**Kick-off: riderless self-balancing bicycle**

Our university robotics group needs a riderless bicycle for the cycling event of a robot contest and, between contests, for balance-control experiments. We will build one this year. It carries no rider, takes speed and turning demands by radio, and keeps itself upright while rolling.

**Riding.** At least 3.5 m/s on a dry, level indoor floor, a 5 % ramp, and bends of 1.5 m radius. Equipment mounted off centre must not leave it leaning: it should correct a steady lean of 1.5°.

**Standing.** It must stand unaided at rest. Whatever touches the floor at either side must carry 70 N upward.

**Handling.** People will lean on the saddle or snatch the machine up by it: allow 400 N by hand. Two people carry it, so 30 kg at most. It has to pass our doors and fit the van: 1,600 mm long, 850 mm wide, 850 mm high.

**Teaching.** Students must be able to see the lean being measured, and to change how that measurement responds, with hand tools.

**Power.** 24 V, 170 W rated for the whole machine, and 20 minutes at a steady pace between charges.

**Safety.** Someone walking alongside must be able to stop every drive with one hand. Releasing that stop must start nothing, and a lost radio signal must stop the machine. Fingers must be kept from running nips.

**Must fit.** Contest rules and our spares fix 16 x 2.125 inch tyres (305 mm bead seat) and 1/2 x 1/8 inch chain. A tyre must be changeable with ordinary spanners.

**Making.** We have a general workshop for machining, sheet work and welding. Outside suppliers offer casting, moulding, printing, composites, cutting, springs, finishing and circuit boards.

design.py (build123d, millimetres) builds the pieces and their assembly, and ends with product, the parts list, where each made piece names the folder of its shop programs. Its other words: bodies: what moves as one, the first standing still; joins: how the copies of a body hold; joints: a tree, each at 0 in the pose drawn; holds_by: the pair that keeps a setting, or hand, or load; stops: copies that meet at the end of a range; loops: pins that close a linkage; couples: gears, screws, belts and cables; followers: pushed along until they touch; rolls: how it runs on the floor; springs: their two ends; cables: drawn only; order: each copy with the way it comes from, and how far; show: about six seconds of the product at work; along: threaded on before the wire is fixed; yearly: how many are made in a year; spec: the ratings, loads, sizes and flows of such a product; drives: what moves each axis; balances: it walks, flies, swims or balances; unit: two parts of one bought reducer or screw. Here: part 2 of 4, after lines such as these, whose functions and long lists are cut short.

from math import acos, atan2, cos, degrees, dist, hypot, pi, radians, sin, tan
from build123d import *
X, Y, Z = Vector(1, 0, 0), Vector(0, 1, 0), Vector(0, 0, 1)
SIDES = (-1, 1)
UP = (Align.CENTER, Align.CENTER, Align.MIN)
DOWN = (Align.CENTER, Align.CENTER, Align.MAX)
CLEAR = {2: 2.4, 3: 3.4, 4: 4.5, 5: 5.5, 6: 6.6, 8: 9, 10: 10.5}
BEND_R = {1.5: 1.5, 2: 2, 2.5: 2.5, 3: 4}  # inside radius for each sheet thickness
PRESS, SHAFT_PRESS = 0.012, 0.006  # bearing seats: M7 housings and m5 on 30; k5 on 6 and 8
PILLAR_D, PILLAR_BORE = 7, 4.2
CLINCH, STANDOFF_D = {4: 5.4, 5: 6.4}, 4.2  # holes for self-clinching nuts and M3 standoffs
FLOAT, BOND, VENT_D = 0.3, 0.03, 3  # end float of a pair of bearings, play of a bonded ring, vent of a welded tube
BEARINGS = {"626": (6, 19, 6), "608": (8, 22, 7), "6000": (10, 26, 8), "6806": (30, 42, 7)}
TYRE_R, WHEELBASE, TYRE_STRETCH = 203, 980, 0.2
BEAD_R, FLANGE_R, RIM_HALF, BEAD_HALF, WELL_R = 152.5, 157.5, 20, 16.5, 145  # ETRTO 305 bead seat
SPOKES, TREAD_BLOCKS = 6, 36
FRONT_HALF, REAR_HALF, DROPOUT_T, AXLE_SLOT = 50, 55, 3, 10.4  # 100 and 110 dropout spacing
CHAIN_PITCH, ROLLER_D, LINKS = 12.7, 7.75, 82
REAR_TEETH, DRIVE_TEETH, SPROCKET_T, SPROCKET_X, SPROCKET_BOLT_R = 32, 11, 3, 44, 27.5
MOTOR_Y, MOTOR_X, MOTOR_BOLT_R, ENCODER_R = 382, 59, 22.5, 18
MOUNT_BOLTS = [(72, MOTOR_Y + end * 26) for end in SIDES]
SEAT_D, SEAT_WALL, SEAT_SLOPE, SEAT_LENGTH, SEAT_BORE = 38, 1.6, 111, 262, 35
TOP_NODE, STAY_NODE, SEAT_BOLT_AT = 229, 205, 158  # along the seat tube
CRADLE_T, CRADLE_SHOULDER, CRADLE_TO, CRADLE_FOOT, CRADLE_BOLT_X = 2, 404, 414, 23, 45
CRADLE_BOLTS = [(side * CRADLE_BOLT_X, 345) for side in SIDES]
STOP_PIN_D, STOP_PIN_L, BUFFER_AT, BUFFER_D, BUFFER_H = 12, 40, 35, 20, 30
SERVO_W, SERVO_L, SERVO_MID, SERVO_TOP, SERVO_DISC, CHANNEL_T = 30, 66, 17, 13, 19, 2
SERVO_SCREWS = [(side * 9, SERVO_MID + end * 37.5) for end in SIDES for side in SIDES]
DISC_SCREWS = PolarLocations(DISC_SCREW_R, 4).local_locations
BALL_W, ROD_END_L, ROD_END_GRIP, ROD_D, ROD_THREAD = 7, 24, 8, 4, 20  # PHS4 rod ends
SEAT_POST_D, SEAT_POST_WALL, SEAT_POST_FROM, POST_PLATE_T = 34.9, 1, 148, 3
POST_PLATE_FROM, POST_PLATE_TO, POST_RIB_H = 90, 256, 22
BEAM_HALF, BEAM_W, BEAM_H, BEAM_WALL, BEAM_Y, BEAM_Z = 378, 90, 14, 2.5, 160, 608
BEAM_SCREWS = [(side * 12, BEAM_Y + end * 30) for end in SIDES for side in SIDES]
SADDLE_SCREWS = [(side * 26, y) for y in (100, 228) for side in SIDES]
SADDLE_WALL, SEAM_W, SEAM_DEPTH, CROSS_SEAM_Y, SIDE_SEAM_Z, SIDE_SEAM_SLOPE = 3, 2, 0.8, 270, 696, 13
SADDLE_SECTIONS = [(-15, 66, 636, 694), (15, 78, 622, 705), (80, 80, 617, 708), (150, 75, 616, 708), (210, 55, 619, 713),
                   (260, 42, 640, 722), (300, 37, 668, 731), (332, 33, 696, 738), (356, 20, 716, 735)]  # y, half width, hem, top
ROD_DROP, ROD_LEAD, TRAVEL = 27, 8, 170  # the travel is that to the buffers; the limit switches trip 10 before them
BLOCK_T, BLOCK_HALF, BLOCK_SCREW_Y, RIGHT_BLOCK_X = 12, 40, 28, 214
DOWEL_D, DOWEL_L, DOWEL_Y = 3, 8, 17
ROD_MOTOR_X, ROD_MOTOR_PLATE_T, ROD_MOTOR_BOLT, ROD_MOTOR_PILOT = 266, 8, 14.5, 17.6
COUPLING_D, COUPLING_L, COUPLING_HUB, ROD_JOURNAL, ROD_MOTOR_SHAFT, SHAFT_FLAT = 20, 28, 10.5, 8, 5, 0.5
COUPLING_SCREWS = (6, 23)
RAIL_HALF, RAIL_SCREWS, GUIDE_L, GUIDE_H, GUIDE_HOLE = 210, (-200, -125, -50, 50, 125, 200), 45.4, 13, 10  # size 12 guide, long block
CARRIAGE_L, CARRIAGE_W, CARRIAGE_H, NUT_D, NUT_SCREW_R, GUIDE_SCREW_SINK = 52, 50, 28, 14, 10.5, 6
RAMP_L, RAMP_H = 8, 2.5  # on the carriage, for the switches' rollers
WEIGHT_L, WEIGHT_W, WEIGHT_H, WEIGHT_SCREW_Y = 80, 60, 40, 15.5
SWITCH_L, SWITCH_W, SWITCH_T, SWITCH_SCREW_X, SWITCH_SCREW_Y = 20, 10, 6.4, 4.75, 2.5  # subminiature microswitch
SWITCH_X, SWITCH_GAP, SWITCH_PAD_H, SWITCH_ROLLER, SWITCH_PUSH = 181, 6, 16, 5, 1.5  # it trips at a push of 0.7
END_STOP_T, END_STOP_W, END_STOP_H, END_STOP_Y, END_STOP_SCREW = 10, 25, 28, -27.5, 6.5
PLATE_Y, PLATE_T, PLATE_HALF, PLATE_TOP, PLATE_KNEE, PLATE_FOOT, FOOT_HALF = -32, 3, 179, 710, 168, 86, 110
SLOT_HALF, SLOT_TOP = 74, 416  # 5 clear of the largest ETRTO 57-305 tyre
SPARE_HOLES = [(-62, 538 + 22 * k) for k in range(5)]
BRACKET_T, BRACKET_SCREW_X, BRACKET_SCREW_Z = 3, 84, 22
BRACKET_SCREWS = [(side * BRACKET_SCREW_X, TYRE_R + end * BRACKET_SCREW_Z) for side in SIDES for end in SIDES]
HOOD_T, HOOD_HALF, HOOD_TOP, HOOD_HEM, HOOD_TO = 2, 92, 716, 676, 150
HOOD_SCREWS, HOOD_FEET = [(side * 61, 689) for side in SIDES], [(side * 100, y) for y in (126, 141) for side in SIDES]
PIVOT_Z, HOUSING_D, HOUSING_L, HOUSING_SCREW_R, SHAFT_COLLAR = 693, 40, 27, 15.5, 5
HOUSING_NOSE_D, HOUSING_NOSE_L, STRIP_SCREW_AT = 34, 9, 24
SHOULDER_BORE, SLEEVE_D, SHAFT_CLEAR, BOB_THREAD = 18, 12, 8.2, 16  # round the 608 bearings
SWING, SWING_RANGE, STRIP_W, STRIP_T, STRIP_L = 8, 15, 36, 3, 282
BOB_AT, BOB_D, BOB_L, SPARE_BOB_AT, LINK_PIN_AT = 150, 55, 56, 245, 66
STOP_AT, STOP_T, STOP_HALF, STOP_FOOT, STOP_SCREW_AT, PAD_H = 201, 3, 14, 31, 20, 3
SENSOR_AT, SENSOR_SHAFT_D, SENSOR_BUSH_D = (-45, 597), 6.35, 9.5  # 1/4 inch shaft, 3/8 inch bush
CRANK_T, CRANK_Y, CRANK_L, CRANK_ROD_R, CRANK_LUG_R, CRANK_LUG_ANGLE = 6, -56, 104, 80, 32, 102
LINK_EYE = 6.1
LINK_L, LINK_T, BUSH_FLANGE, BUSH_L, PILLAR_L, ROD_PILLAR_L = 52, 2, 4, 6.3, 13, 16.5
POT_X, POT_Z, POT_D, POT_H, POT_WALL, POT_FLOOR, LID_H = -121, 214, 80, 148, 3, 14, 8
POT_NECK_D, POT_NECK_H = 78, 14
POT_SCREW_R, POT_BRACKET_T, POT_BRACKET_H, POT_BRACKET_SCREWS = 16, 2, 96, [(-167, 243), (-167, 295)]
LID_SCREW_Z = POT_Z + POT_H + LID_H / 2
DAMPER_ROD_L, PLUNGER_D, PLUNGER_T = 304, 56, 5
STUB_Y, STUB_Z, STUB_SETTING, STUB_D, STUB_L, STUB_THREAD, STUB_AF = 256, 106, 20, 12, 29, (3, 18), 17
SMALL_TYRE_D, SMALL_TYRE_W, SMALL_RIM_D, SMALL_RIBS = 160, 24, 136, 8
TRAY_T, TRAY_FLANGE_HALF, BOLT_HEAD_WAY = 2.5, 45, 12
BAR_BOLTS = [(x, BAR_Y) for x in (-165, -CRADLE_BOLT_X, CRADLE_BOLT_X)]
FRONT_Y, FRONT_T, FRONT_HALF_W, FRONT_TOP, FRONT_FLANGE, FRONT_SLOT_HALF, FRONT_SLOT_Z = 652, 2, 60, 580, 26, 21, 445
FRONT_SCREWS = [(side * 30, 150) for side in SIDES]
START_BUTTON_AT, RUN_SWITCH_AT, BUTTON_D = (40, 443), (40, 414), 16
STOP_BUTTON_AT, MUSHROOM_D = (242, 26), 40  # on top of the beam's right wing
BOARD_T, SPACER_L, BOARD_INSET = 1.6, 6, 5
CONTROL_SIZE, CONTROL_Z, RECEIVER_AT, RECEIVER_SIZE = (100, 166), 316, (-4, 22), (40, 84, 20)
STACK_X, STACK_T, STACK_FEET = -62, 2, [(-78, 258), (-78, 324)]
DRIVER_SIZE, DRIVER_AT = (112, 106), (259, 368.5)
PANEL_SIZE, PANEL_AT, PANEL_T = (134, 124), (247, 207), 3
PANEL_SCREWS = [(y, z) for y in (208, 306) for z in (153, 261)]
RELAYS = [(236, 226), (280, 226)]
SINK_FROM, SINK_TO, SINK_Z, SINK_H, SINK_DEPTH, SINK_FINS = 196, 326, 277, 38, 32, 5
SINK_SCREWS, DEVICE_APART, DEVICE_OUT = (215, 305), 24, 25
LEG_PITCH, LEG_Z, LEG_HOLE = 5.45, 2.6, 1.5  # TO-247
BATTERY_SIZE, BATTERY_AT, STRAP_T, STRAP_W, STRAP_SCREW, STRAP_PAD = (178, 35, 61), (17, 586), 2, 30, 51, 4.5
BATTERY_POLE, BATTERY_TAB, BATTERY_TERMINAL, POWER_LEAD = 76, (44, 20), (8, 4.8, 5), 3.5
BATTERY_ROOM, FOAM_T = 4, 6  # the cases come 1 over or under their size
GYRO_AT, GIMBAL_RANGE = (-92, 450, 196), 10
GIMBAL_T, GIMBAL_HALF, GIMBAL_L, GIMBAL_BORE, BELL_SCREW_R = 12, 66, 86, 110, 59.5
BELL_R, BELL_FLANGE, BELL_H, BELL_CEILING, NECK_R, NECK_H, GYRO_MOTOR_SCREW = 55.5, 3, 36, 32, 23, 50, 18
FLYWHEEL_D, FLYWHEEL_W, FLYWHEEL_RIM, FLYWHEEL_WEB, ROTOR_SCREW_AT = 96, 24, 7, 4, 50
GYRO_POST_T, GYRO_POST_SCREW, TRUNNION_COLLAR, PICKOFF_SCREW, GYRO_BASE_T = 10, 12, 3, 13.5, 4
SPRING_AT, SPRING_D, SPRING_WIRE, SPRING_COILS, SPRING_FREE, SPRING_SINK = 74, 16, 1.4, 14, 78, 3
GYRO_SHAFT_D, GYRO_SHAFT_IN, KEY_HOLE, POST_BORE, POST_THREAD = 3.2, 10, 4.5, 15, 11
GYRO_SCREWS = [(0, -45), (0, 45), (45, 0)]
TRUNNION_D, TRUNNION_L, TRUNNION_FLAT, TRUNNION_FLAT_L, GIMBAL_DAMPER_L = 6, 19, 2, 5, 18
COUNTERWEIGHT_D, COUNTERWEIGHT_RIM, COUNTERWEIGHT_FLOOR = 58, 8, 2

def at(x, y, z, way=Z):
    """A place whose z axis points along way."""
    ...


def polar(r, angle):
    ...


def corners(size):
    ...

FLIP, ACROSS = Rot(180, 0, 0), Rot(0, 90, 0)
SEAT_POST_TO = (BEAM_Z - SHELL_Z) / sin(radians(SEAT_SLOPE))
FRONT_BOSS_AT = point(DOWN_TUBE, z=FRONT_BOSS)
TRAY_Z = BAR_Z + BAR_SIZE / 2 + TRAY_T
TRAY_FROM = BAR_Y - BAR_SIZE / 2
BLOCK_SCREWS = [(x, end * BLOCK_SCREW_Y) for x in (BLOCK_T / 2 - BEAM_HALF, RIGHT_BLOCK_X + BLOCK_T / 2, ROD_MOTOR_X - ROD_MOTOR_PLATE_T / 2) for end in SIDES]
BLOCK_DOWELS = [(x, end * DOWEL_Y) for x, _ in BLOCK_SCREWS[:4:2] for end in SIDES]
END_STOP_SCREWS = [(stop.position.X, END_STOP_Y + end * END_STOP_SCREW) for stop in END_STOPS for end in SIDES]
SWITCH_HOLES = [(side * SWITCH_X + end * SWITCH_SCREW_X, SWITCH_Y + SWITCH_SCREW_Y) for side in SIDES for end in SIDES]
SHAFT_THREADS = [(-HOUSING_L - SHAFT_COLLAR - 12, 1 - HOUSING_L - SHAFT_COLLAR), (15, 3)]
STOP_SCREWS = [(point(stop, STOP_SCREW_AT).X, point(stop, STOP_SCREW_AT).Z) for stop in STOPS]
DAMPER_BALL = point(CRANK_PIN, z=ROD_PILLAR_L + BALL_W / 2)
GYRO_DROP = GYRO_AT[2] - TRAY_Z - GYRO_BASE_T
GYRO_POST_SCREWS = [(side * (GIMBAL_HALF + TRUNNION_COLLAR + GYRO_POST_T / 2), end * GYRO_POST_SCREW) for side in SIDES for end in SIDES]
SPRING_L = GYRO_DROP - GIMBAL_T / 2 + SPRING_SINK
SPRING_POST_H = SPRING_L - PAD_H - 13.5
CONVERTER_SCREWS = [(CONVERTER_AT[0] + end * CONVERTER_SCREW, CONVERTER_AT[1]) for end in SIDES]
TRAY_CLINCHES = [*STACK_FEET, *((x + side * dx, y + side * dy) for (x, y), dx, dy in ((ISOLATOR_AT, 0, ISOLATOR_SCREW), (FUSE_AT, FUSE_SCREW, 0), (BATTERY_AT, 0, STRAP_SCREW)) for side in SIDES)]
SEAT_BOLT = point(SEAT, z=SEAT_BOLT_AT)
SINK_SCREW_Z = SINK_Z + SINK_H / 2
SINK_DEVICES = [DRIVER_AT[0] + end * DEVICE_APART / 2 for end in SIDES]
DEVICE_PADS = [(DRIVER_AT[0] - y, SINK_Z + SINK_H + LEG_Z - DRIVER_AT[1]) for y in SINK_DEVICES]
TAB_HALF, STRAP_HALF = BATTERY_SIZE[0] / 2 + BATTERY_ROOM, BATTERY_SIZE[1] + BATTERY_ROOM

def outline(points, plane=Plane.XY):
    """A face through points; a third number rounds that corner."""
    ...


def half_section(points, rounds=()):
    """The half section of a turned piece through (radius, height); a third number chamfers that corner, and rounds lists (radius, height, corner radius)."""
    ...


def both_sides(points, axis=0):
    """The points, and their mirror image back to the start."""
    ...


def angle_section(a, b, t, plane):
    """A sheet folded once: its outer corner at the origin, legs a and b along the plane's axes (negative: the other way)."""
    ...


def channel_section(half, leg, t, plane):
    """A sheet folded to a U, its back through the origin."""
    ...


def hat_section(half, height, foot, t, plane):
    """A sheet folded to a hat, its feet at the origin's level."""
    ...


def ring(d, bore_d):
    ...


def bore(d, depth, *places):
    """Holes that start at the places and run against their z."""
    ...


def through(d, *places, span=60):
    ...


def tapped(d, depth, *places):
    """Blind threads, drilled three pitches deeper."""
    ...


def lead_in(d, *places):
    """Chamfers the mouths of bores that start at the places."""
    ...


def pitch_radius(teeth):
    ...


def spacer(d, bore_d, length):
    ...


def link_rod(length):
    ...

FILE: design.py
def make_outrigger_wheel():
    r, half, hub = SMALL_RIM_D / 2, SMALL_TYRE_W / 2, STUB_L - 0.8
    mid = hub - half
    with BuildPart() as part:
        revolve(half_section([(STUB_D / 2 + 0.2, 0, 0.6), (11, 0), (11, mid - 1.5), (r - 6, mid - 1.5), (r - 6, mid - half), (r, mid - half), (r, mid - half + 2), (r - 3, mid - half + 2),
                              (r - 3, hub - 2), (r, hub - 2), (r, hub), (r - 6, hub), (r - 6, mid + 1.5), (11, mid + 1.5), (11, hub), (STUB_D / 2 + 0.2, hub, 0.6)]), Axis.Z)
        with Locations((0, 0, mid)):
            with PolarLocations((r + 5) / 2, SMALL_RIBS, 10):
                Box(r - 14, 2.5, SMALL_TYRE_W - 3)
    return part.part


def make_tray():
    r = BEND_R[TRAY_T] + TRAY_T
    tabs = [BATTERY_AT[0] + side * (TAB_HALF + TRAY_T) for side in SIDES]  # the batteries lie between two padded tabs
    left, right = tabs[0] + r + 3, tabs[1] - r - 3
    edge = [(-180, TRAY_FROM, 5), (CRADLE_BOLT_X + 15, TRAY_FROM, 5), (right, 335, 20), (right, 622, 10), (TRAY_FLANGE_HALF, FRONT_Y - 9), (TRAY_FLANGE_HALF, FRONT_Y - r),
            (-TRAY_FLANGE_HALF, FRONT_Y - r), (-TRAY_FLANGE_HALF, FRONT_Y - 9), (left, 626, 10), (left, 550, 6), (-110, 540, 14), (-128, 400, 20), (-180, 300, 20)]
    with BuildPart() as part:
        extrude(outline(edge), TRAY_T)
        extrude(angle_section(-r - 2, 38, TRAY_T, Plane.YZ.shift_origin((0, FRONT_Y, 0))), TRAY_FLANGE_HALF, both=True)
        for side, x in zip(SIDES, tabs):
            extrude(angle_section(-side * (r + 4), BATTERY_TAB[1], TRAY_T, Plane.XZ.offset(-BATTERY_AT[1]).shift_origin((x, BATTERY_AT[1], 0))), BATTERY_TAB[0] / 2, both=True)
        through(CLEAR[6], *BAR_BOLTS, *CRADLE_BOLTS, *MOUNT_BOLTS)
        through(CLEAR[4], *((GYRO_AT[0] + x, GYRO_AT[1] + y) for x, y in GYRO_SCREWS))
        through(CLINCH[4], *TRAY_CLINCHES)
        through(CLINCH[5], *(at(x, FRONT_Y, z - TRAY_Z + TRAY_T, Y) for x, z in FRONT_SCREWS), span=10)
        through(48, (-25, 505), (5, 440), (-25, 588), (58, 588), (-92, 370))  # lightening
    return part.part


# ---------------------------------------------------------------- seat post, saddle and screwed rod
def make_seat_post():
    with BuildPart() as part:
        extrude(ring(SEAT_POST_D, SEAT_POST_D - 2 * SEAT_POST_WALL), SEAT_POST_TO - SEAT_POST_FROM + 10)
        split(bisect_by=Plane(Pos(0, 0, SEAT_POST_TO - SEAT_POST_FROM) * Rot(90 - SEAT_SLOPE, 0, 0)), keep=Keep.BOTTOM)
        through(CLEAR[6], at(0, 0, SEAT_BOLT_AT - SEAT_POST_FROM, X))
    return part.part


def make_post_core():
    # Keeps the seat bolt from crushing the tubes
    r, half = SEAT_POST_D / 2 - SEAT_POST_WALL - 0.05, SEAT_BOLT_AT - SEAT_POST_FROM
    with BuildPart() as part:
        revolve(half_section([(0, 0), (r, 0, 0.5), (r, 2 * half, 0.5), (0, 2 * half)]), Axis.Z)
        through(CLEAR[6], at(0, 0, half, X))
    return part.part


def make_post_plate():
    with BuildPart() as part:
        extrude(outline(both_sides([(36, POST_PLATE_FROM, 8), (36, POST_PLATE_TO, 14)])), POST_PLATE_T)
        through(CLEAR[4], *BEAM_SCREWS)
        through(CLEAR[5], *SADDLE_SCREWS)
    return part.part


def make_post_rib():
    # Stands on the plate over both walls of the post, and carries the saddle's rear pillars and the beam
    rear, front = POST_PLATE_FROM + 5, POST_PLATE_TO - 4
    with BuildPart() as part:
        extrude(outline([(rear, 0), (front, 0), (front, 8, 3), (front - 17, POST_RIB_H, 10), (BEAM_Y + 30, POST_RIB_H, 20), (rear, 5, 2)], Plane.YZ), POST_PLATE_T / 2, both=True)
    return part.part


def saddle_body(wall):
    """The saddle's outside, or with a wall the room under it."""
    with BuildPart() as body:
        for k, (y, half, hem, top) in enumerate(SADDLE_SECTIONS):
            y += wall * ((k == 0) - (k == len(SADDLE_SECTIONS) - 1))
            half, top, rise = half - wall, top - wall, top - hem - wall
            with BuildSketch(Plane.XZ.offset(-y)):
                with BuildLine():
                    low = hem - 2 * wall
                    Bezier((-half, low), (-half, top - 0.1 * rise), (-half, top), (0, top), weights=[1, 1.3, 1.3, 1])
                    Bezier((0, top), (half, top), (half, top - 0.1 * rise), (half, low), weights=[1, 1.3, 1.3, 1])
                    Line((half, low), (-half, low))
                make_face()
        loft()
    return body.part


def make_saddle():
    foot, outside, inside = BEAM_Z + POST_PLATE_T, saddle_body(0), saddle_body(SADDLE_WALL)
    with BuildPart() as room:
        add(inside)
        through(13, *((x, y, 680) for x, y in SADDLE_SCREWS), span=200)
    with BuildPart() as seams:
        with Locations((0, CROSS_SEAM_Y, SIDE_SEAM_Z)):
            Box(200, SEAM_W, 200)
            Box(200, 600, SEAM_W, rotation=(SIDE_SEAM_SLOPE, 0, 0))
        add(saddle_body(SEAM_DEPTH), mode=Mode.SUBTRACT)
    with BuildPart() as part:
        add(outside)
        add(room.part, mode=Mode.SUBTRACT)
        add(seams.part, mode=Mode.SUBTRACT)
        with Locations(*((x, y, foot) for x, y in SADDLE_SCREWS)):  # pillars
            Cylinder(7, 25, align=UP)
        bore(6, 13, *(at(x, y, foot, -Z) for x, y in SADDLE_SCREWS))
    return part.part


def beam_section():
    return both_sides([(BEAM_W / 2, 0), (BEAM_W / 2, -BEAM_H), (BEAM_W / 2 - BEAM_WALL, -BEAM_H), (BEAM_W / 2 - BEAM_WALL, -BEAM_WALL)])


def make_beam():
    with BuildPart() as part:
        extrude(outline(beam_section(), Plane.YZ), BEAM_HALF, both=True)
        through(CLINCH[4], *((x, y - BEAM_Y) for x, y in BEAM_SCREWS + HOOD_FEET))
        through(2, *SWITCH_HOLES)
        through(CLEAR[4], *BLOCK_SCREWS, *END_STOP_SCREWS, *((x, 0) for x in RAIL_SCREWS))
        through(DOWEL_D, *BLOCK_DOWELS)
        through(BUTTON_D + 0.2, STOP_BUTTON_AT)
    return part.part


def block_outline():
    return outline(both_sides([(BLOCK_HALF, ROD_DROP), (BLOCK_HALF, 6, 6), (18, -21, 10)]))


def make_rod_block():
    _, seat, width = BEARINGS["608"]
    with BuildPart() as part:
        extrude(block_outline(), BLOCK_T)
        bore(seat - PRESS, width, (0, 0, BLOCK_T))
        lead_in(seat - PRESS, (0, 0, BLOCK_T))
        through(SHOULDER_BORE, (0, 0))
        tapped(4, 11, *(at(side * BLOCK_SCREW_Y, ROD_DROP, BLOCK_T / 2, Y) for side in SIDES))
        bore(DOWEL_D, DOWEL_L, *(at(side * DOWEL_Y, ROD_DROP, BLOCK_T / 2, Y) for side in SIDES))
    return part.part


def make_rod_motor_plate():
    with BuildPart() as part:
        extrude(block_outline(), ROD_MOTOR_PLATE_T)
        through(ROD_MOTOR_PILOT, (0, 0))
        through(CLEAR[4], *((side * ROD_MOTOR_BOLT, 0) for side in SIDES))
        tapped(4, 11, *(at(side * BLOCK_SCREW_Y, ROD_DROP, ROD_MOTOR_PLATE_T / 2, Y) for side in SIDES))
    return part.part


def make_carriage():
    axis, half, flank = GUIDE_H - ROD_DROP, CARRIAGE_L / 2, CARRIAGE_W / 2
    grid = GridLocations(2 * GUIDE_HOLE, 2 * GUIDE_HOLE, 2, 2).local_locations
    with BuildPart() as part:
        extrude(outline(both_sides([(half, -flank), (half, flank - RAMP_H), (half - RAMP_L, flank)])), CARRIAGE_H, dir=-Z)
        through(NUT_D + 0.1, at(0, 0, axis, X))
        lead_in(NUT_D + 0.1, at(CARRIAGE_L / 2, 0, axis, X))
        through(CLEAR[3], *grid)
        bore(6.2, GUIDE_SCREW_SINK, *(FLIP * Pos(0, 0, CARRIAGE_H) * spot for spot in grid))
        tapped(3, 8, *(at(CARRIAGE_L / 2, side * NUT_SCREW_R, axis, X) for side in SIDES))
        tapped(5, 13, *(at(0, side * WEIGHT_SCREW_Y, -CARRIAGE_H, -Z) for side in SIDES))
    return part.part


def make_end_stop():
    with BuildPart() as part:
        Box(END_STOP_T, END_STOP_W, END_STOP_H, align=DOWN)
        tapped(4, 11, *((0, end * END_STOP_SCREW) for end in SIDES))
    return part.part


def make_switch_pad():
    # Brings a limit switch down beside the carriage
    with BuildPart() as part:
        Box(SWITCH_L, SWITCH_W, SWITCH_PAD_H, align=UP)
        through(CLEAR[2], *((side * SWITCH_SCREW_X, SWITCH_SCREW_Y) for side in SIDES))
    return part.part


def make_balance_weight():
    # With its carriage 1.8 kg, 2.8 N m at the limit switches: it trims 2 degrees of steady lean, and lifts the bicycle off an outrigger at the lowest setting.
    # A fall is caught by steering, and at rest by the outriggers
    with BuildPart() as part:
        Box(WEIGHT_L, WEIGHT_W, WEIGHT_H, align=DOWN)
        bore(CLEAR[5], WEIGHT_H, *((0, side * WEIGHT_SCREW_Y) for side in SIDES))
    return part.part


# ---------------------------------------------------------------- rear plate, pendulum and damper
def make_rear_plate():
    edge = both_sides([(PLATE_HALF, PLATE_TOP, 4), (PLATE_HALF, PLATE_KNEE, 6), (FOOT_HALF, PLATE_FOOT, 6), (SLOT_HALF, PLATE_FOOT, 4), (SLOT_HALF, SLOT_TOP, 4)])
    with BuildPart() as part:
        extrude(outline(edge), -PLATE_T)
        through(SENSOR_BUSH_D + 0.2, SENSOR_AT, *SPARE_HOLES)
        through(SHOULDER_BORE, (0, PIVOT_Z))
        through(CLEAR[4], *((side * HOUSING_SCREW_R, PIVOT_Z) for side in SIDES), (POT_X, LID_SCREW_Z))
        through(CLEAR[5], *BRACKET_SCREWS)
        through(CLINCH[5], *HOOD_SCREWS, *STOP_SCREWS)
        through(CLINCH[4], *POT_BRACKET_SCREWS)
    return part.part


def make_plate_bracket():
    # Clamped under the rear axle's nut, and open below like the dropout, so that the wheel drops out
    reach = -PLATE_Y - PLATE_T
    tip = reach + 15
    with BuildPart() as part:
        extrude(angle_section(38, tip, BRACKET_T, Plane.XY), 32, both=True)
        extrude(outline(both_sides([(-1, 32), (14, 32), (tip, 12, 6)], axis=1), Plane.YZ), 50, mode=Mode.INTERSECT)
        with BuildSketch(Plane.YZ):
            with Locations((reach, -20)):
                SlotCenterToCenter(40, CLEAR[10], rotation=90)
        extrude(amount=BRACKET_T, mode=Mode.SUBTRACT)
        through(CLEAR[5], *(at(BRACKET_SCREW_X - REAR_HALF - DROPOUT_T, 0, end * BRACKET_SCREW_Z, Y) for end in SIDES))
    return part.part


def make_left_plate_bracket():
    right = make_plate_bracket()
    with BuildPart() as part:
        mirror(right, Plane.YZ)
    return part.part


def make_hood():
    """Covers the saddle's tail, ties the plate to the beam, and carries the pendulum on its rear flange."""
    height, start, flat = HOOD_TOP - BEAM_Z, PLATE_Y + 10, HOOD_HALF - HOOD_T - BEND_R[HOOD_T]
    with BuildPart() as part:
        extrude(hat_section(HOOD_HALF, height, 20, HOOD_T, Plane.XZ.offset(-HOOD_TO)), HOOD_TO - start)
        extrude(outline([(start - 1, -1), (120, -1), (120, 14, 6), (start - 1, height - 30)], Plane.YZ), 130, both=True, mode=Mode.SUBTRACT)
        extrude(angle_section(14, HOOD_HEM - HOOD_TOP, HOOD_T, Plane.YZ.shift_origin((0, PLATE_Y - HOOD_T, height))), flat - 1.5, both=True)
        through(SHOULDER_BORE, at(0, PLATE_Y, PIVOT_Z - BEAM_Z, Y), span=10)
        through(CLEAR[4], *(at(side * HOUSING_SCREW_R, PLATE_Y, PIVOT_Z - BEAM_Z, Y) for side in SIDES), *HOOD_FEET, span=10)
        through(CLEAR[5], *(at(x, PLATE_Y, z - BEAM_Z, Y) for x, z in HOOD_SCREWS), span=10)
    return part.part


def make_pendulum_housing():
    seat, width, step = (BEARINGS["608"][1] - PRESS) / 2, BEARINGS["608"][2], HOUSING_L - HOUSING_NOSE_L
    with BuildPart() as part:
        revolve(half_section([(seat, 0, 0.3), (HOUSING_D / 2, 0, 0.5), (HOUSING_D / 2, step, 0.5), (HOUSING_NOSE_D / 2, step), (HOUSING_NOSE_D / 2, HOUSING_L, 1),
                              (seat, HOUSING_L, 0.3), (seat, HOUSING_L - width), (SHOULDER_BORE / 2, HOUSING_L - width), (SHOULDER_BORE / 2, width), (seat, width)]), Axis.Z)
        tapped(4, 13, *(at(side * HOUSING_SCREW_R, 0, 0, -Z) for side in SIDES))
    return part.part


def make_pendulum_shaft():
    (front, _), (rear, _) = SHAFT_THREADS
    with BuildPart() as part:
        revolve(half_section([(0, front), (4, front, 0.8), (4, -SHAFT_COLLAR), (6, -SHAFT_COLLAR), (6, -SHAFT_COLLAR + 1),
                              (9, -SHAFT_COLLAR + 1, 0.5), (9, 0, 0.5), (4, 0), (4, rear, 0.8), (0, rear)]), Axis.Z)
    return part.part


def make_bearing_sleeve():
    return spacer(SLEEVE_D, SHAFT_CLEAR, HOUSING_L - 2 * BEARINGS["608"][2])


def make_pendulum_strip():
    with BuildPart() as part:
        extrude(outline(both_sides([(STRIP_W / 2, 16, 6), (STRIP_W / 2, -STRIP_L, 2)])), STRIP_T)
        through(SHAFT_CLEAR, (0, 0))
        through(PILLAR_BORE, (0, -LINK_PIN_AT))
        through(CLEAR[6], (0, -BOB_AT), (0, -SPARE_BOB_AT))
        through(CLEAR[4], (0, -STRIP_SCREW_AT))
    return part.part


def make_bob():
    with BuildPart() as part:
        revolve(half_section([(0, 0), (BOB_D / 2, 0, 1), (BOB_D / 2, BOB_L, 1), (0, BOB_L)]), Axis.Z)
        tapped(6, BOB_THREAD, FLIP)
    return part.part


def make_pendulum_stop():
    with BuildPart() as part:
        extrude(angle_section(STOP_FOOT, 42, STOP_T, Plane.XZ), STOP_HALF, both=True)
        through(CLEAR[5], (STOP_SCREW_AT, 0), span=10)
    return part.part


def make_crank():
    lug = polar(CRANK_LUG_R, CRANK_LUG_ANGLE)
    with BuildPart() as part:
        extrude(outline([(-CRANK_L, 2, 1.5), (-CRANK_L, -2, 1.5), (11, -17, 8), (11, 10, 10), (lug[0] + 6, lug[1] + 7, 4), (lug[0] - 7, lug[1] + 6, 4), (-16, 16, 4)]), -CRANK_T)
        through(SENSOR_SHAFT_D, (0, 0))
        through(4, lug, (-CRANK_ROD_R, 0))
        bore(3, 11, at(11, 0, -CRANK_T / 2, X))
    return part.part


def make_link():
    with BuildPart() as part:
        with BuildSketch() as face:
            with Locations((LINK_L / 2, 0)):
                Rectangle(LINK_L, 5)
            with Locations((0, 0), (LINK_L, 0)):
                Circle(5.5)
            fillet(face.vertices().filter_by(lambda v: abs(abs(v.Y) - 2.5) < 0.01), 3)
        extrude(amount=LINK_T)
        through(LINK_EYE, (0, 0), (LINK_L, 0))
    return part.part


def make_link_bush():
    with BuildPart() as part:
        revolve(half_section([(PILLAR_BORE / 2, 0), (4, 0, 0.3), (4, BUSH_FLANGE), (3, BUSH_FLANGE), (3, BUSH_L, 0.3), (PILLAR_BORE / 2, BUSH_L)]), Axis.Z)
    return part.part


def make_pillar():
    return spacer(PILLAR_D, PILLAR_BORE, PILLAR_L)


def make_rod_pillar():
    return spacer(PILLAR_D, PILLAR_BORE, ROD_PILLAR_L)


def make_pot_bracket():
    left, right, reach, lid = -PLATE_HALF - POT_X, 30, PLATE_Y - DAMPER_BALL.Y, LID_SCREW_Z - POT_Z + POT_BRACKET_T
    tongue = both_sides([(10, POT_BRACKET_H, 4), (10, lid + 6, 5)])  # it steadies the lid
    with BuildPart() as part:
        extrude(angle_section(-reach - 20, lid + 6, POT_BRACKET_T, Plane.YZ.offset(left)), right - left)
        extrude(outline([(left, 0), (right, 0), (right, POT_BRACKET_H, 4), *tongue, (left, POT_BRACKET_H, 4)], Plane.XZ), 100, mode=Mode.INTERSECT)
        extrude(outline([(left, 1), (left, -10), (-26, -reach - 20, 8), (26, -reach - 20, 8), (right, -10), (right, 1)]), 2 * POT_H, mode=Mode.INTERSECT)
        through(CLEAR[4], at(0, 0, lid, Y), *((side * POT_SCREW_R, -reach) for side in SIDES), *(at(x - POT_X, 0, z - POT_Z + POT_BRACKET_T, Y) for x, z in POT_BRACKET_SCREWS), span=10)
    return part.part


def make_damping_pot():
    inner, neck = POT_D / 2 - POT_WALL, POT_H - POT_NECK_H
    with BuildPart() as part:
        revolve(half_section([(0, 0), (POT_D / 2, 0, 1.5), (POT_D / 2, neck, 0.5), (POT_NECK_D / 2, neck), (POT_NECK_D / 2, POT_H, 0.5),
                              (inner, POT_H, 0.5), (inner, POT_FLOOR), (0, POT_FLOOR)]), Axis.Z)
        tapped(4, 9, *(at(side * POT_SCREW_R, 0, 0, -Z) for side in SIDES))
    return part.part


def make_pot_lid():
    spigot, rim, recess = POT_D / 2 - POT_WALL - 0.1, PLATE_Y - POT_BRACKET_T - DAMPER_BALL.Y, 26
    with BuildPart() as part:
        revolve(half_section([(3, LID_H - 3), (recess, LID_H - 3), (recess, -6), (spigot, -6, 1), (spigot, 0), (rim, 0, 0.5), (rim, LID_H, 1), (3, LID_H)]), Axis.Z)
        tapped(4, POST_THREAD, at(0, rim, LID_H / 2, Y))
    return part.part


def make_damper_rod():
    return link_rod(DAMPER_ROD_L)


def make_plunger():
    return spacer(PLUNGER_D, CLEAR[4], PLUNGER_T)


# ---------------------------------------------------------------- gyro
def make_gimbal_frame():
    edge = both_sides([(20, GIMBAL_L, 8), (GIMBAL_HALF, 28, 8), (GIMBAL_HALF, -28, 8), (20, -GIMBAL_L, 8)])
    with BuildPart() as part:
        extrude(outline(edge), GIMBAL_T / 2, both=True)
        through(GIMBAL_BORE, (0, 0))
        lead_in(GIMBAL_BORE, *(end * Pos(0, 0, GIMBAL_T / 2) for end in (FLIP, Pos())))
        through(3, *PolarLocations(BELL_SCREW_R, 4, 45))
        bore(SPRING_D + 1, SPRING_SINK, *(at(0, end * SPRING_AT, -GIMBAL_T / 2, -Z) for end in SIDES))
        through(6, ACROSS, span=2 * GIMBAL_HALF + 2)
    return part.part


def make_gyro_bell():
    seat, width, spigot, inner = (BEARINGS["608"][1] + BOND) / 2, BEARINGS["608"][2], GIMBAL_BORE / 2 - 0.03, BELL_R - 2.5
    points = [(inner, -2), (spigot, -2, 0.5), (spigot, 0), (63.5, 0), (63.5, BELL_FLANGE, 0.5), (BELL_R, BELL_FLANGE), (BELL_R, BELL_H), (NECK_R, BELL_H), (NECK_R, NECK_H, 1),
              (8.5, NECK_H), (8.5, BELL_CEILING + width), (seat, BELL_CEILING + width), (seat, BELL_CEILING, 0.5), (inner, BELL_CEILING)]
    with BuildPart() as part:
        revolve(half_section(points, [(BELL_R, BELL_H, 26), (inner, BELL_CEILING, 23)]), Axis.Z)
        through(CLEAR[3], *PolarLocations(BELL_SCREW_R, 4, 45), span=10)
        tapped(3, 8, *((0, end * GYRO_MOTOR_SCREW, NECK_H) for end in SIDES))
        through(KEY_HOLE, at(0, 0, ROTOR_SCREW_AT - GIMBAL_T / 2, X))  # for the set screws' key
    return part.part


def make_flywheel():
    r, half, web = FLYWHEEL_D / 2, FLYWHEEL_W / 2, FLYWHEEL_WEB / 2
    with BuildPart() as part:
        revolve(half_section(both_sides([(5, web, 0.3), (r - FLYWHEEL_RIM, web), (r - FLYWHEEL_RIM, half, 0.5), (r, half, 1)], axis=1)), Axis.Z)
    return part.part


def make_rotor_shaft():
    seat, web, top = GIMBAL_T / 2 + BELL_CEILING, FLYWHEEL_WEB / 2, ROTOR_SCREW_AT + 3.5
    r = (BEARINGS["608"][0] + SHAFT_PRESS) / 2
    with BuildPart() as part:
        revolve(half_section([(0, -seat - 7), (r, -seat - 7, 0.5), (r, -seat), (5, -seat), (5, -web - 5), (8, -web - 5, 0.5), (8, -web), (5.015, -web), (5.015, web + 1),
                              (4.9, web + 2), (4.9, seat - FLOAT), (r, seat - FLOAT), (r, top, 0.5), (0, top)]), Axis.Z)
        bore(GYRO_SHAFT_D, GYRO_SHAFT_IN, (0, 0, top))
        bore(GYRO_SHAFT_D - 0.15, GYRO_SHAFT_IN + 1, (0, 0, top))
        through(3, at(0, 0, ROTOR_SCREW_AT, X))  # two set screws, for balance
    return part.part


def make_trunnion():
    r = (BEARINGS["626"][0] + SHAFT_PRESS) / 2
    with BuildPart() as part:
        revolve(half_section([(0, -11), (3.015, -11, 0.5), (3.015, 0), (4.5, 0), (4.5, TRUNNION_COLLAR), (r, TRUNNION_COLLAR), (r, TRUNNION_L, 0.5), (0, TRUNNION_L)]), Axis.Z)
    return part.part


def make_damper_trunnion():
    plain = make_trunnion()
    with BuildPart() as part:
        add(plain)
        with Locations((TRUNNION_FLAT + TRUNNION_D / 2, 0, TRUNNION_L)):  # its flat turns the damper's rotor
            Box(TRUNNION_D, TRUNNION_D, TRUNNION_FLAT_L, align=DOWN, mode=Mode.SUBTRACT)
    return part.part


def make_counterweight():
    # Caps the lower bell, and balances the motor on the upper one about the trunnions
    r, seat = COUNTERWEIGHT_D / 2, NECK_R + 0.1
    with BuildPart() as part:
        revolve(half_section([(0, 0), (seat, 0), (seat, -COUNTERWEIGHT_RIM, 0.5), (r, -COUNTERWEIGHT_RIM, 0.5), (r, COUNTERWEIGHT_FLOOR, 0.5), (0, COUNTERWEIGHT_FLOOR)]), Axis.Z)
        through(CLEAR[3], *((0, end * GYRO_MOTOR_SCREW) for end in SIDES))
    return part.part


def make_gyro_post():
    _, seat, width = BEARINGS["626"]
    with BuildPart() as part:
        extrude(outline(both_sides([(20, -GYRO_DROP), (20, 18, 15)])), GYRO_POST_T)
        bore(seat, width, FLIP)
        lead_in(seat, FLIP)
        through(POST_BORE, (0, 0))
        through(3, *((side * PICKOFF_SCREW, 0) for side in SIDES))
        tapped(4, POST_THREAD, *(at(side * GYRO_POST_SCREW, -GYRO_DROP, GYRO_POST_T / 2, -Y) for side in SIDES))
    return part.part


def make_gyro_base():
    half = GIMBAL_HALF + TRUNNION_COLLAR + GYRO_POST_T + 3
    with BuildPart() as part:
        extrude(outline(both_sides([(12, SPRING_AT + 12, 8), (18, 30, 10), (half, 21, 3), (half, -21, 3), (18, -30, 10), (12, -SPRING_AT - 12, 8)])), -GYRO_BASE_T)
        through(CLINCH[4], *GYRO_SCREWS)
        with Locations(*(at(x, y, -GYRO_BASE_T, -Z) for x, y in [*GYRO_POST_SCREWS, (0, -SPRING_AT), (0, SPRING_AT)])):
            CounterSinkHole(CLEAR[4] / 2, 4.5, counter_sink_angle=90)
    return part.part


def make_spring_post():
    with BuildPart() as part:
        revolve(half_section([(0, 0), (6.2, 0, 0.5), (6.2, 14), (4.5, 24), (4.5, SPRING_POST_H), (0, SPRING_POST_H)]), Axis.Z)
        tapped(4, POST_THREAD, FLIP)
    return part.part


def make_gimbal_spring():
    with BuildPart() as part:
        extrude(ring(SPRING_D, SPRING_D - 2 * SPRING_WIRE), SPRING_L)
    return part.part


# ---------------------------------------------------------------- what carries the electrics
def make_front_plate():
    low = TRAY_Z + 3
    with BuildPart() as part:
        extrude(channel_section(FRONT_HALF_W, FRONT_FLANGE, FRONT_T, Plane.XY.offset(low)), FRONT_TOP - low)
        with BuildSketch(Plane.XZ):
            with Locations((0, FRONT_TOP)):
                SlotCenterToCenter(2 * (FRONT_TOP - FRONT_SLOT_Z), 2 * FRONT_SLOT_HALF, rotation=90)
        extrude(amount=-FRONT_T, mode=Mode.SUBTRACT)
        through(CLEAR[5], at(0, FRONT_BOSS_AT.Y - FRONT_Y, FRONT_BOSS_AT.Z, X), span=130)
        through(CLEAR[5], *(at(x, 0, z, Y) for x, z in FRONT_SCREWS))
        through(STANDOFF_D, *(at(x, 0, CONTROL_Z + z, Y) for x, z in corners(CONTROL_SIZE)))
        through(64, *(at(0, 0, CONTROL_Z + end * 38, Y) for end in SIDES))  # lightening
        through(BUTTON_D + 0.2, at(START_BUTTON_AT[0], 0, START_BUTTON_AT[1], Y), span=10)
        through(6.2, at(RUN_SWITCH_AT[0], 0, RUN_SWITCH_AT[1], Y), span=10)
    return part.part

def make_stack_plate():
    web = [(246, TRAY_Z), (336, TRAY_Z), (336, 410, 10), (270, 458, 10), (166, 458, 6), (166, 422, 6), (200, 388, 10), (200, TRAY_Z + 16, 6), (246, TRAY_Z + 12, 3)]
    spots = lambda places: [at(0, y, z, X) for y, z in places]
    with BuildPart() as part:
        extrude(angle_section(-28, 340, STACK_T, Plane.XZ.offset(-340).shift_origin((STACK_T, 340, TRAY_Z))), 180)
        extrude(outline(web, Plane.YZ), 30, both=True, mode=Mode.INTERSECT)
        through(STANDOFF_D, *spots(PANEL_SCREWS), *spots((DRIVER_AT[0] + y, DRIVER_AT[1] + z) for y, z in corners(DRIVER_SIZE)), span=10)
        through(CLINCH[4], *spots(CONVERTER_SCREWS), span=10)
        through(CLEAR[3], *spots((y, SINK_SCREW_Z) for y in SINK_SCREWS), span=10)
        through(CLEAR[6], *spots([(SEAT_BOLT.Y, SEAT_BOLT.Z)]), span=10)
        through(70, *spots([(262, PANEL_AT[1])]), span=10)  # lightening
        through(CLEAR[4], *((x - STACK_X, y, TRAY_Z) for x, y in STACK_FEET), span=10)
    return part.part


def make_stack_spacer():
    return spacer(SLEEVE_D, CLEAR[6], -STACK_X - STACK_T - SEAT_D / 2)


def make_relay_panel():
    local = lambda spots: [(PANEL_AT[0] - y, z - PANEL_AT[1]) for y, z in spots]
    with BuildPart() as part:
        with BuildSketch():
            RectangleRounded(*PANEL_SIZE, 3)
        extrude(amount=PANEL_T)
        through(CLEAR[3], *local(PANEL_SCREWS))
        through(CLEAR[4], *local(RELAYS))
    return part.part


def sink_section():
    """Height and depth of the extrusion: a thick base and top ledge, and fins below it."""
    base, ledge, fin = 7, 4, 2
    step = (SINK_H - ledge) / SINK_FINS
    fins = [p for k in range(SINK_FINS) for p in ((k * step, -SINK_DEPTH), (k * step + fin, -SINK_DEPTH), (k * step + fin, -base), ((k + 1) * step, -base))]
    return [(0, 0), *fins, (SINK_H - ledge, -SINK_DEPTH), (SINK_H, -SINK_DEPTH), (SINK_H, 0)]


def make_heat_sink():
    with BuildPart() as part:
        extrude(outline(sink_section(), Plane.ZX.offset(SINK_FROM)), SINK_TO - SINK_FROM)
        bore(3, 7, *(at(0, y, SINK_SCREW_Z - SINK_Z, X) for y in SINK_SCREWS))
        bore(3, 4, *((-DEVICE_OUT, y, SINK_H) for y in SINK_DEVICES))
    return part.part


def make_battery_strap():
    with BuildPart() as part:
        extrude(hat_section(STRAP_HALF + STRAP_T, BATTERY_SIZE[2] + STRAP_PAD + STRAP_T, 18, STRAP_T, Plane.YZ), STRAP_W / 2, both=True)
        through(CLEAR[4], *((0, end * STRAP_SCREW) for end in SIDES), span=10)
    return part.part


def make_strap_pad():
    """Foam, drawn at its free thickness: the strap squeezes it by a quarter."""
    with BuildPart() as part:
        with BuildSketch():
            RectangleRounded(STRAP_W, 2 * BATTERY_SIZE[1] - 6, 2)
        extrude(amount=FOAM_T)
    return part.part


def make_tab_pad():
    """Foam, drawn at its free thickness: it is squeezed by a third between a battery and a tab or a leg of the strap."""
    with BuildPart() as part:
        with BuildSketch(Plane.YZ):
            RectangleRounded(BATTERY_TAB[0] - 2, 12, 2)
        extrude(amount=-FOAM_T)
    return part.part


def circuit_board(size, *devices):
    with BuildPart() as part:
        with BuildSketch():
            Rectangle(*size)
        extrude(amount=BOARD_T)
        through(3.2, *corners(size))
        for x, y in devices:
            through(LEG_HOLE, *((x + k * LEG_PITCH, y) for k in (-1, 0, 1)))
    return part.part


def make_control_board():
    return circuit_board(CONTROL_SIZE)


def make_driver_board():
    return circuit_board(DRIVER_SIZE, *DEVICE_PADS)


# ---------------------------------------------------------------- standard parts
HEADS = {"ISO4762": {2: (3.8, 2), 3: (5.5, 3), 4: (7, 4), 5: (8.5, 5), 6: (10, 6)}, "ISO7380": {3: (5.7, 1.65), 4: (7.6, 2.2), 5: (9.5, 2.75), 6: (10.5, 3.3)},
         "ISO7045": {3: (5.6, 2.4), 4: (8, 3.1), 5: (9.5, 3.7)}}
NUTS = {"ISO4032": {4: (7, 3.2), 8: (13, 6.8)}, "ISO10511": {4: (7, 5), 5: (8, 6.2), 6: (10, 7), 8: (13, 9.2), 10: (16, 11.4)}}
WASHERS = {8: (8.4, 16, 1.6), 10: (10.5, 20, 2)}


def make_screw(standard, d, length):
    tip = [(0, -length), (d / 2, -length, 0.12 * d)]
    if standard == "ISO4026":
        points = [*tip, (d / 2, 0), (0, 0)]
    elif standard == "ISO10642":
        points = [*tip, (d / 2, -0.62 * d), (1.12 * d, 0), (0, 0)]
    else:
        across, high = HEADS[standard][d]
        crown = {"ISO4762": [(across / 2, high, 0.08 * d)], "ISO7380": [(across / 2, 0.15 * high), (0.45 * across, 0.4 * high), (0.2 * across, high)],
                 "ISO7045": [(across / 2, 0.45 * high), (0.3 * across, high)]}[standard]
        points = [*tip, (d / 2, 0), (across / 2, 0), *crown, (0, high)]
    with BuildPart() as part:
        revolve(half_section(points), Axis.Z)
        if standard != "ISO7045":
            with BuildSketch(Plane.XY.offset(points[-1][1])):
                RegularPolygon((0.4 if standard == "ISO4762" else 0.27) * d, 6, major_radius=False)
            extrude(amount=-(0.5 if standard == "ISO4762" else 0.35) * d, mode=Mode.SUBTRACT)
    return part.part


def hexagon_nut(across, high, d, collar=0):
    corner = across / 2 / cos(pi / 6)
    with BuildPart() as part:
        with BuildSketch():
            RegularPolygon(across / 2, 6, major_radius=False)
        extrude(amount=high - collar)
        revolve(half_section([(0, 0), (across / 2 - 0.1, 0), (corner + 0.2, 0.08 * across), (corner + 0.2, high - collar - 0.08 * across), (across / 2 - 0.1, high - collar), (0, high - collar)]), Axis.Z, mode=Mode.INTERSECT)
        if collar:
            with Locations((0, 0, high - collar)):
                Cone(0.47 * across, 0.4 * across, collar, align=UP)
        through(d, (0, 0))
    return part.part


def make_nut(standard, d):
    across, high = NUTS[standard][d]
    return hexagon_nut(across, high, d, 0.3 * d * (standard == "ISO10511"))


def sleeve(d, bore_d, length):
    with BuildPart() as part:
        extrude(ring(d, bore_d), length)
    return part.part


def make_washer(d):
    bore_d, outside, t = WASHERS[d]
    return sleeve(outside, bore_d, t)


def make_bearing(name):
    """Inner and outer ring."""
    d, outside, width = BEARINGS[name]
    race = round(d + 0.32 * (outside - d), 1)
    return sleeve(race, d, width), sleeve(outside, race + 0.6, width)


def make_clinch_nut(d):
    shank, body = CLINCH[d] / 2, {4: 7.9, 5: 8.7}[d] / 2
    with BuildPart() as part:
        revolve(half_section([(d / 2, -0.9), (shank, -0.9), (shank, 0), (body, 0), (body, 2), (d / 2, 2)]), Axis.Z)
    return part.part


def make_insert():
    with BuildPart() as part:
        extrude(ring(6, 5), -8)
    return part.part


def make_rubber_foot(d, high=PAD_H):
    with BuildPart() as part:
        Cone(0.42 * d, d / 2, high, align=DOWN)
    return part.part


# ---------------------------------------------------------------- bought units
def tyre_wall(inset):
    """Half of the casing's line, from the bead to the crown."""
    return [(BEAD_R - TYRE_STRETCH, BEAD_HALF - inset), (FLANGE_R + 0.5, BEAD_HALF - inset), (163 + inset / 2, 23 - inset), (176, 27.5 - inset), (191 - inset / 2, 23 - inset), (199 - inset, 9 - inset / 4)]


def make_tyre():
    rounds = lambda inset, radius: [(r, end * z, radius) for r, z in tyre_wall(inset)[2:] for end in SIDES]
    outside, inside = tyre_wall(0), tyre_wall(3)
    casing = half_section([*outside, *both_sides(outside, 1)[6:], *both_sides(inside, 1)[:5:-1], *inside[::-1]], rounds(0, 12) + rounds(3, 10))
    centre = half_section(both_sides([(197.5, 8), (TYRE_R - 0.3, 8), (TYRE_R, 3)], axis=1))
    shoulder = half_section([(196, 11), (202, 11.5), (199, 21), (193, 28), (185, 28.5), (184, 23.5), (190.5, 21)])
    with BuildPart() as blocks:
        revolve(centre.rotate(Axis.Z, -3.2), Axis.Z, 6.4)
        revolve(shoulder.rotate(Axis.Z, 1.8), Axis.Z, 6.4)
        revolve(shoulder.mirror(Plane.XY).rotate(Axis.Z, 1.8), Axis.Z, 6.4)
    with BuildPart() as part:
        revolve(casing.rotate(Axis.Z, 5), Axis.Z)
        with PolarLocations(0, TREAD_BLOCKS):
            add(blocks.part)
    return part.part


def make_inner_tube():
    line = lambda inset: both_sides([(WELL_R + inset, 6 - inset / 3), (BEAD_R + inset, 10 - inset / 2), (165, 19 - inset), (176, 23.3 - inset), (189 - inset, 19.5 - inset), (195.5 - inset, 8)], axis=1)
    with BuildPart() as part:
        revolve(half_section(line(0)).rotate(Axis.Z, 90), Axis.Z)
        revolve(half_section(line(1)).rotate(Axis.Z, 90), Axis.Z, mode=Mode.SUBTRACT)
        with Locations(at(WELL_R + 0.5, 0, 0, -X)):
            Cylinder(4.2, 42, align=UP)
    return part.part


def make_small_tyre():
    r, seat, half = SMALL_TYRE_D / 2, SMALL_RIM_D / 2, SMALL_TYRE_W / 2
    with BuildPart() as part:
        revolve(half_section(both_sides([(seat - 3 - TYRE_STRETCH, half - 2), (seat, half - 2), (seat, half), (r, half)], axis=1), [(r, half, 7), (r, -half, 7)]), Axis.Z)
    return part.part


def make_chain():
    rear, drive = pitch_radius(REAR_TEETH), pitch_radius(DRIVE_TEETH)
    on_rear = [Vector(*polar(rear, 180 + k * 360 / REAR_TEETH)) for k in range(-9, 10)]
    on_drive = [Vector(MOTOR_Y, 0) + Vector(*polar(drive, k * 360 / DRIVE_TEETH)) for k in range(-3, 4)]
    free = (LINKS - len(on_rear) - len(on_drive)) // 2
    run = lambda a, b: [a + (b - a) * (k + 1) / (free + 1) for k in range(free)]
    pins = [*on_rear, *run(on_rear[-1], on_drive[0]), *on_drive, *run(on_drive[-1], on_rear[0])]
    links = [Pos((a + b) / 2) * Rot(0, 0, degrees(atan2(b.Y - a.Y, b.X - a.X))) for a, b in zip(pins, pins[1:] + pins[:1])]
    with BuildPart() as part:
        with Locations(*pins):
            Cylinder(ROLLER_D / 2, 6)
        for first, out in ((0, 2.15), (1, 3.25)):
            with Locations(*(link * Pos(0, 0, side * out) for link in links[first::2] for side in SIDES)):
                add(link_plate())
    return part.part


def link_plate():
    with BuildPart(mode=Mode.PRIVATE) as plate:
        with BuildSketch():
            SlotCenterToCenter(CHAIN_PITCH, 8.6)
        extrude(amount=0.5, both=True)
    return plate.part


def motor_case(profile, shaft_d, screw, screw_places):
    """A motor's case from its mounting face at z = 0; the shaft leaves toward -z."""
    with BuildPart() as part:
        revolve(half_section(profile), Axis.Z)
        through(shaft_d + 0.1, (0, 0), span=16)
        bore(screw, 9, *(FLIP * place for place in screw_places))
    return part.part


def make_drive_motor():
    return motor_case([(0, -2.5), (16, -2.5), (16, 0), (30, 0, 1), (30, 42), (31.5, 42), (31.5, 130, 3), (ENCODER_R, 130), (ENCODER_R, 140, 1), (0, 140)], 12, 5, PolarLocations(MOTOR_BOLT_R, 4, 45))


def make_drive_shaft():
    seat = SPROCKET_X + SPROCKET_T - MOTOR_X
    with BuildPart() as part:
        revolve(half_section([(0, 7.9), (6, 7.9), (6, seat), (4, seat), (4, seat - 11, 0.8), (0, seat - 11)]), Axis.Z)
        with BuildSketch(Plane.XY.offset(seat)):
            Circle(5)
            Rectangle(8.5, 12, mode=Mode.INTERSECT)
        extrude(amount=-2.8)
    return part.part


def make_rod_motor():
    return motor_case([(0, -4), (8.75, -4), (8.75, 0), (21, 0, 1), (21, 66, 2), (15, 66), (15, 80, 2), (0, 80)], ROD_MOTOR_SHAFT, 4, [Pos(side * ROD_MOTOR_BOLT, 0) for side in SIDES])


def shaft(d, start, end):
    with BuildPart() as part:
        revolve(half_section([(0, start), (d / 2, start, 0.3), (d / 2, end), (0, end)]), Axis.Z)
    return part.part


def make_rod_motor_shaft():
    tip = RIGHT_BLOCK_X + BLOCK_T + COUPLING_L - COUPLING_HUB + 0.5 - ROD_MOTOR_X
    plain = shaft(ROD_MOTOR_SHAFT, tip, 7.9)
    with BuildPart() as part:
        add(plain)
        with Locations((0, SHAFT_FLAT - ROD_MOTOR_SHAFT, tip)):
            Box(ROD_MOTOR_SHAFT, ROD_MOTOR_SHAFT, COUPLING_HUB, align=UP, mode=Mode.SUBTRACT)
    return part.part


def make_coupling():
    r, rod, motor, near, far = COUPLING_D / 2, ROD_JOURNAL / 2, ROD_MOTOR_SHAFT / 2, COUPLING_HUB, COUPLING_L - COUPLING_HUB
    with BuildPart() as part:
        revolve(half_section([(rod, 0, 0.3), (6, 0), (6, 2), (r, 2, 0.5), (r, near), (r - 0.5, near), (r - 0.5, far), (r, far), (r, COUPLING_L, 0.5),
                              (motor, COUPLING_L, 0.3), (motor, near), (rod, near)]), Axis.Z)
        bore(4, 9, *(at(r, 0, z, X) for z in COUPLING_SCREWS))
    return part.part


def make_gyro_motor():
    with BuildPart() as part:
        revolve(half_section([(0, -2), (8.45, -2), (8.45, 0), (13.5, 0), (13.5, 34, 3), (5, 34), (5, 38, 1), (0, 38)]), Axis.Z)
        with BuildSketch():
            SlotOverall(2 * NECK_R, 20, rotation=90)
        extrude(amount=2)
        through(3.3, (0, 0), span=16)
        through(CLEAR[3], *((0, end * GYRO_MOTOR_SCREW) for end in SIDES))
    return part.part


def make_servo():
    with BuildPart() as part:
        with Locations((0, SERVO_MID, SERVO_TOP)):
            Box(SERVO_W, SERVO_L, 52, align=DOWN)
        fillet(part.edges().filter_by(Axis.Z), 2)
        chamfer(part.edges().group_by(Axis.Z)[-1], 1.5)
        with Locations((0, SERVO_MID)):
            Box(SERVO_W - 1, SERVO_L + 18, 3, align=UP)
        with BuildSketch(Plane.XY.offset(SERVO_TOP - 7), Plane.XY.offset(SERVO_TOP - 45)):  # seams of the case's top and bottom
            with Locations((0, SERVO_MID)):
                Rectangle(SERVO_W + 2, SERVO_L + 2)
                RectangleRounded(SERVO_W - 1, SERVO_L - 1, 1.5, mode=Mode.SUBTRACT)
        extrude(amount=0.6, mode=Mode.SUBTRACT)
        through(CLEAR[4], *SERVO_SCREWS, span=8)
        bore(8.1, 6, (0, 0, SERVO_TOP))
    return part.part


def make_servo_output():
    with BuildPart() as part:
        revolve(half_section([(0, SERVO_TOP - 5.9), (4, SERVO_TOP - 5.9), (4, SERVO_TOP + 0.5), (12, SERVO_TOP + 0.5), (12, SERVO_DISC), (0, SERVO_DISC)]), Axis.Z)
        through(3, *DISC_SCREWS)
    return part.part


def make_rod_end():
    with BuildPart() as part:
        Cylinder(7, 5.2)
        with Locations(at(6, 0, 0, X)):
            Cylinder(2.5, 5, align=UP)
        with Locations(at(9, 0, 0, X)):
            Cylinder(3.4, ROD_END_L - 9, align=UP)
        Sphere(4.55, mode=Mode.SUBTRACT)
        bore(ROD_D, 10, at(ROD_END_L, 0, 0, X))
    return part.part


def make_rod_end_ball():
    with BuildPart() as part:
        Sphere(4.5)
        Box(10, 10, BALL_W, mode=Mode.INTERSECT)
        through(4.05, (0, 0))
    return part.part


def make_screwed_rod():
    left, right, tip = BLOCK_T - BEAM_HALF - 5, RIGHT_BLOCK_X + 5, RIGHT_BLOCK_X + BLOCK_T + COUPLING_HUB - 0.5
    with BuildPart() as part:
        revolve(half_section([(0, left - 18), (4, left - 18, 0.8), (4, left), (5, left), (5, right), (4, right), (4, tip, 0.5), (0, tip)]), Axis.Z)
        with Locations((ROD_JOURNAL - SHAFT_FLAT, 0, tip)):
            Box(ROD_JOURNAL, ROD_JOURNAL, COUPLING_HUB - 2, align=DOWN, mode=Mode.SUBTRACT)
    return part.part


def make_rod_nut():
    with BuildPart() as part:
        revolve(half_section([(5.05, -22), (NUT_D / 2, -22, 0.5), (NUT_D / 2, 0), (13.7, 0), (13.7, 4), (5.05, 4)]), Axis.Z)
        through(CLEAR[3], *((0, side * NUT_SCREW_R) for side in SIDES))
    return part.part


def rail_section(play):
    half = 6 + play
    return outline(both_sides([(half, 0), (half, -4 + play), (half - 1, -5), (half, -6 - play), (half, -8 - play)]), Plane.YZ)


def make_rail():
    with BuildPart() as part:
        extrude(rail_section(0), RAIL_HALF, both=True)
        bore(4, 7, *((x, 0) for x in RAIL_SCREWS))
    return part.part


def make_guide_block():
    with BuildPart() as part:
        with Locations((0, 0, -3)):
            Box(GUIDE_L, 27, GUIDE_H - 3, align=DOWN)
        extrude(rail_section(0.04), GUIDE_L, both=True, mode=Mode.SUBTRACT)
        bore(3, 4, *(FLIP * Pos(0, 0, GUIDE_H) * spot for spot in GridLocations(2 * GUIDE_HOLE, 2 * GUIDE_HOLE, 2, 2)))
    return part.part


def make_limit_switch():
    with BuildPart() as part:
        Box(SWITCH_L, SWITCH_W, SWITCH_T, align=DOWN)
        with Locations((0, -SWITCH_W / 2, -SWITCH_T / 2)):
            Box(3.1, 9, 4.1, mode=Mode.SUBTRACT)
        through(CLEAR[2], *((side * SWITCH_SCREW_X, SWITCH_SCREW_Y) for side in SIDES))
    return part.part


def make_limit_plunger():
    roller = (SWITCH_ROLLER - SWITCH_W) / 2 - SWITCH_GAP - SWITCH_PUSH
    with BuildPart() as part:
        with Locations((0, roller, -SWITCH_T / 2)):
            Cylinder(SWITCH_ROLLER / 2, 4)
            Box(3, 7, 4, align=(Align.CENTER, Align.MIN, Align.CENTER))
    return part.part


def make_potentiometer():
    with BuildPart() as part:
        revolve(half_section([(0, -12), (12, -12, 1), (12, 0), (SENSOR_BUSH_D / 2, 0), (SENSOR_BUSH_D / 2, 9), (0, 9)]), Axis.Z)
        with Locations((0, 14, -7)):
            Box(16, 8, 2)
        bore(SENSOR_SHAFT_D + 0.05, 14, (0, 0, 9))
    return part.part


def make_pickoff():
    with BuildPart() as part:
        Cylinder(10, 8, align=UP)
        with BuildSketch():
            SlotOverall(2 * PICKOFF_SCREW + 8, 9)
        extrude(amount=2)
        through(8, (0, 0))
        with Locations((0, 0, 1)):
            Cylinder(6.05, 6, align=UP, mode=Mode.SUBTRACT)
        through(CLEAR[3], *((side * PICKOFF_SCREW, 0) for side in SIDES))
    return part.part


def make_gimbal_damper():
    # 0.21 N m s/rad on 0.003 kg m2 and 9.8 N m/rad: a damping ratio of 0.6
    with BuildPart() as part:
        Cylinder(10, GIMBAL_DAMPER_L, align=UP)
        with BuildSketch():
            SlotOverall(2 * PICKOFF_SCREW + 8, 12)
        extrude(amount=2)
        bore(9, 2, FLIP)
        with Locations((0, 0, 1)):
            Cylinder(7.05, GIMBAL_DAMPER_L - 3, align=UP, mode=Mode.SUBTRACT)
        through(CLEAR[3], *((side * PICKOFF_SCREW, 0) for side in SIDES))
    return part.part


def make_gimbal_damper_rotor():
    with BuildPart() as part:
        Cylinder(7, GIMBAL_DAMPER_L - 3.1, align=UP)
        with BuildSketch():  # D bore, 6 by 5
            Circle(TRUNNION_D / 2 + 0.01)
            with Locations((TRUNNION_FLAT + TRUNNION_D / 2, 0)):
                Rectangle(TRUNNION_D, TRUNNION_D, mode=Mode.SUBTRACT)
        extrude(amount=TRUNNION_FLAT_L + 1, mode=Mode.SUBTRACT)
    return part.part


def make_buffer():
    return sleeve(BUFFER_D, STOP_PIN_D - 2 * TYRE_STRETCH, BUFFER_H)


def eared_box(size, ear_t, screw_at, corner):
    """A case with a fixing ear at each end of x."""
    with BuildPart() as part:
        with BuildSketch():
            RectangleRounded(size[0], size[1], corner)
        extrude(amount=size[2])
        with BuildSketch():
            SlotOverall(2 * screw_at + 12, 14)
        extrude(amount=ear_t)
        through(CLEAR[4], *((side * screw_at, 0) for side in SIDES))
    return part.part
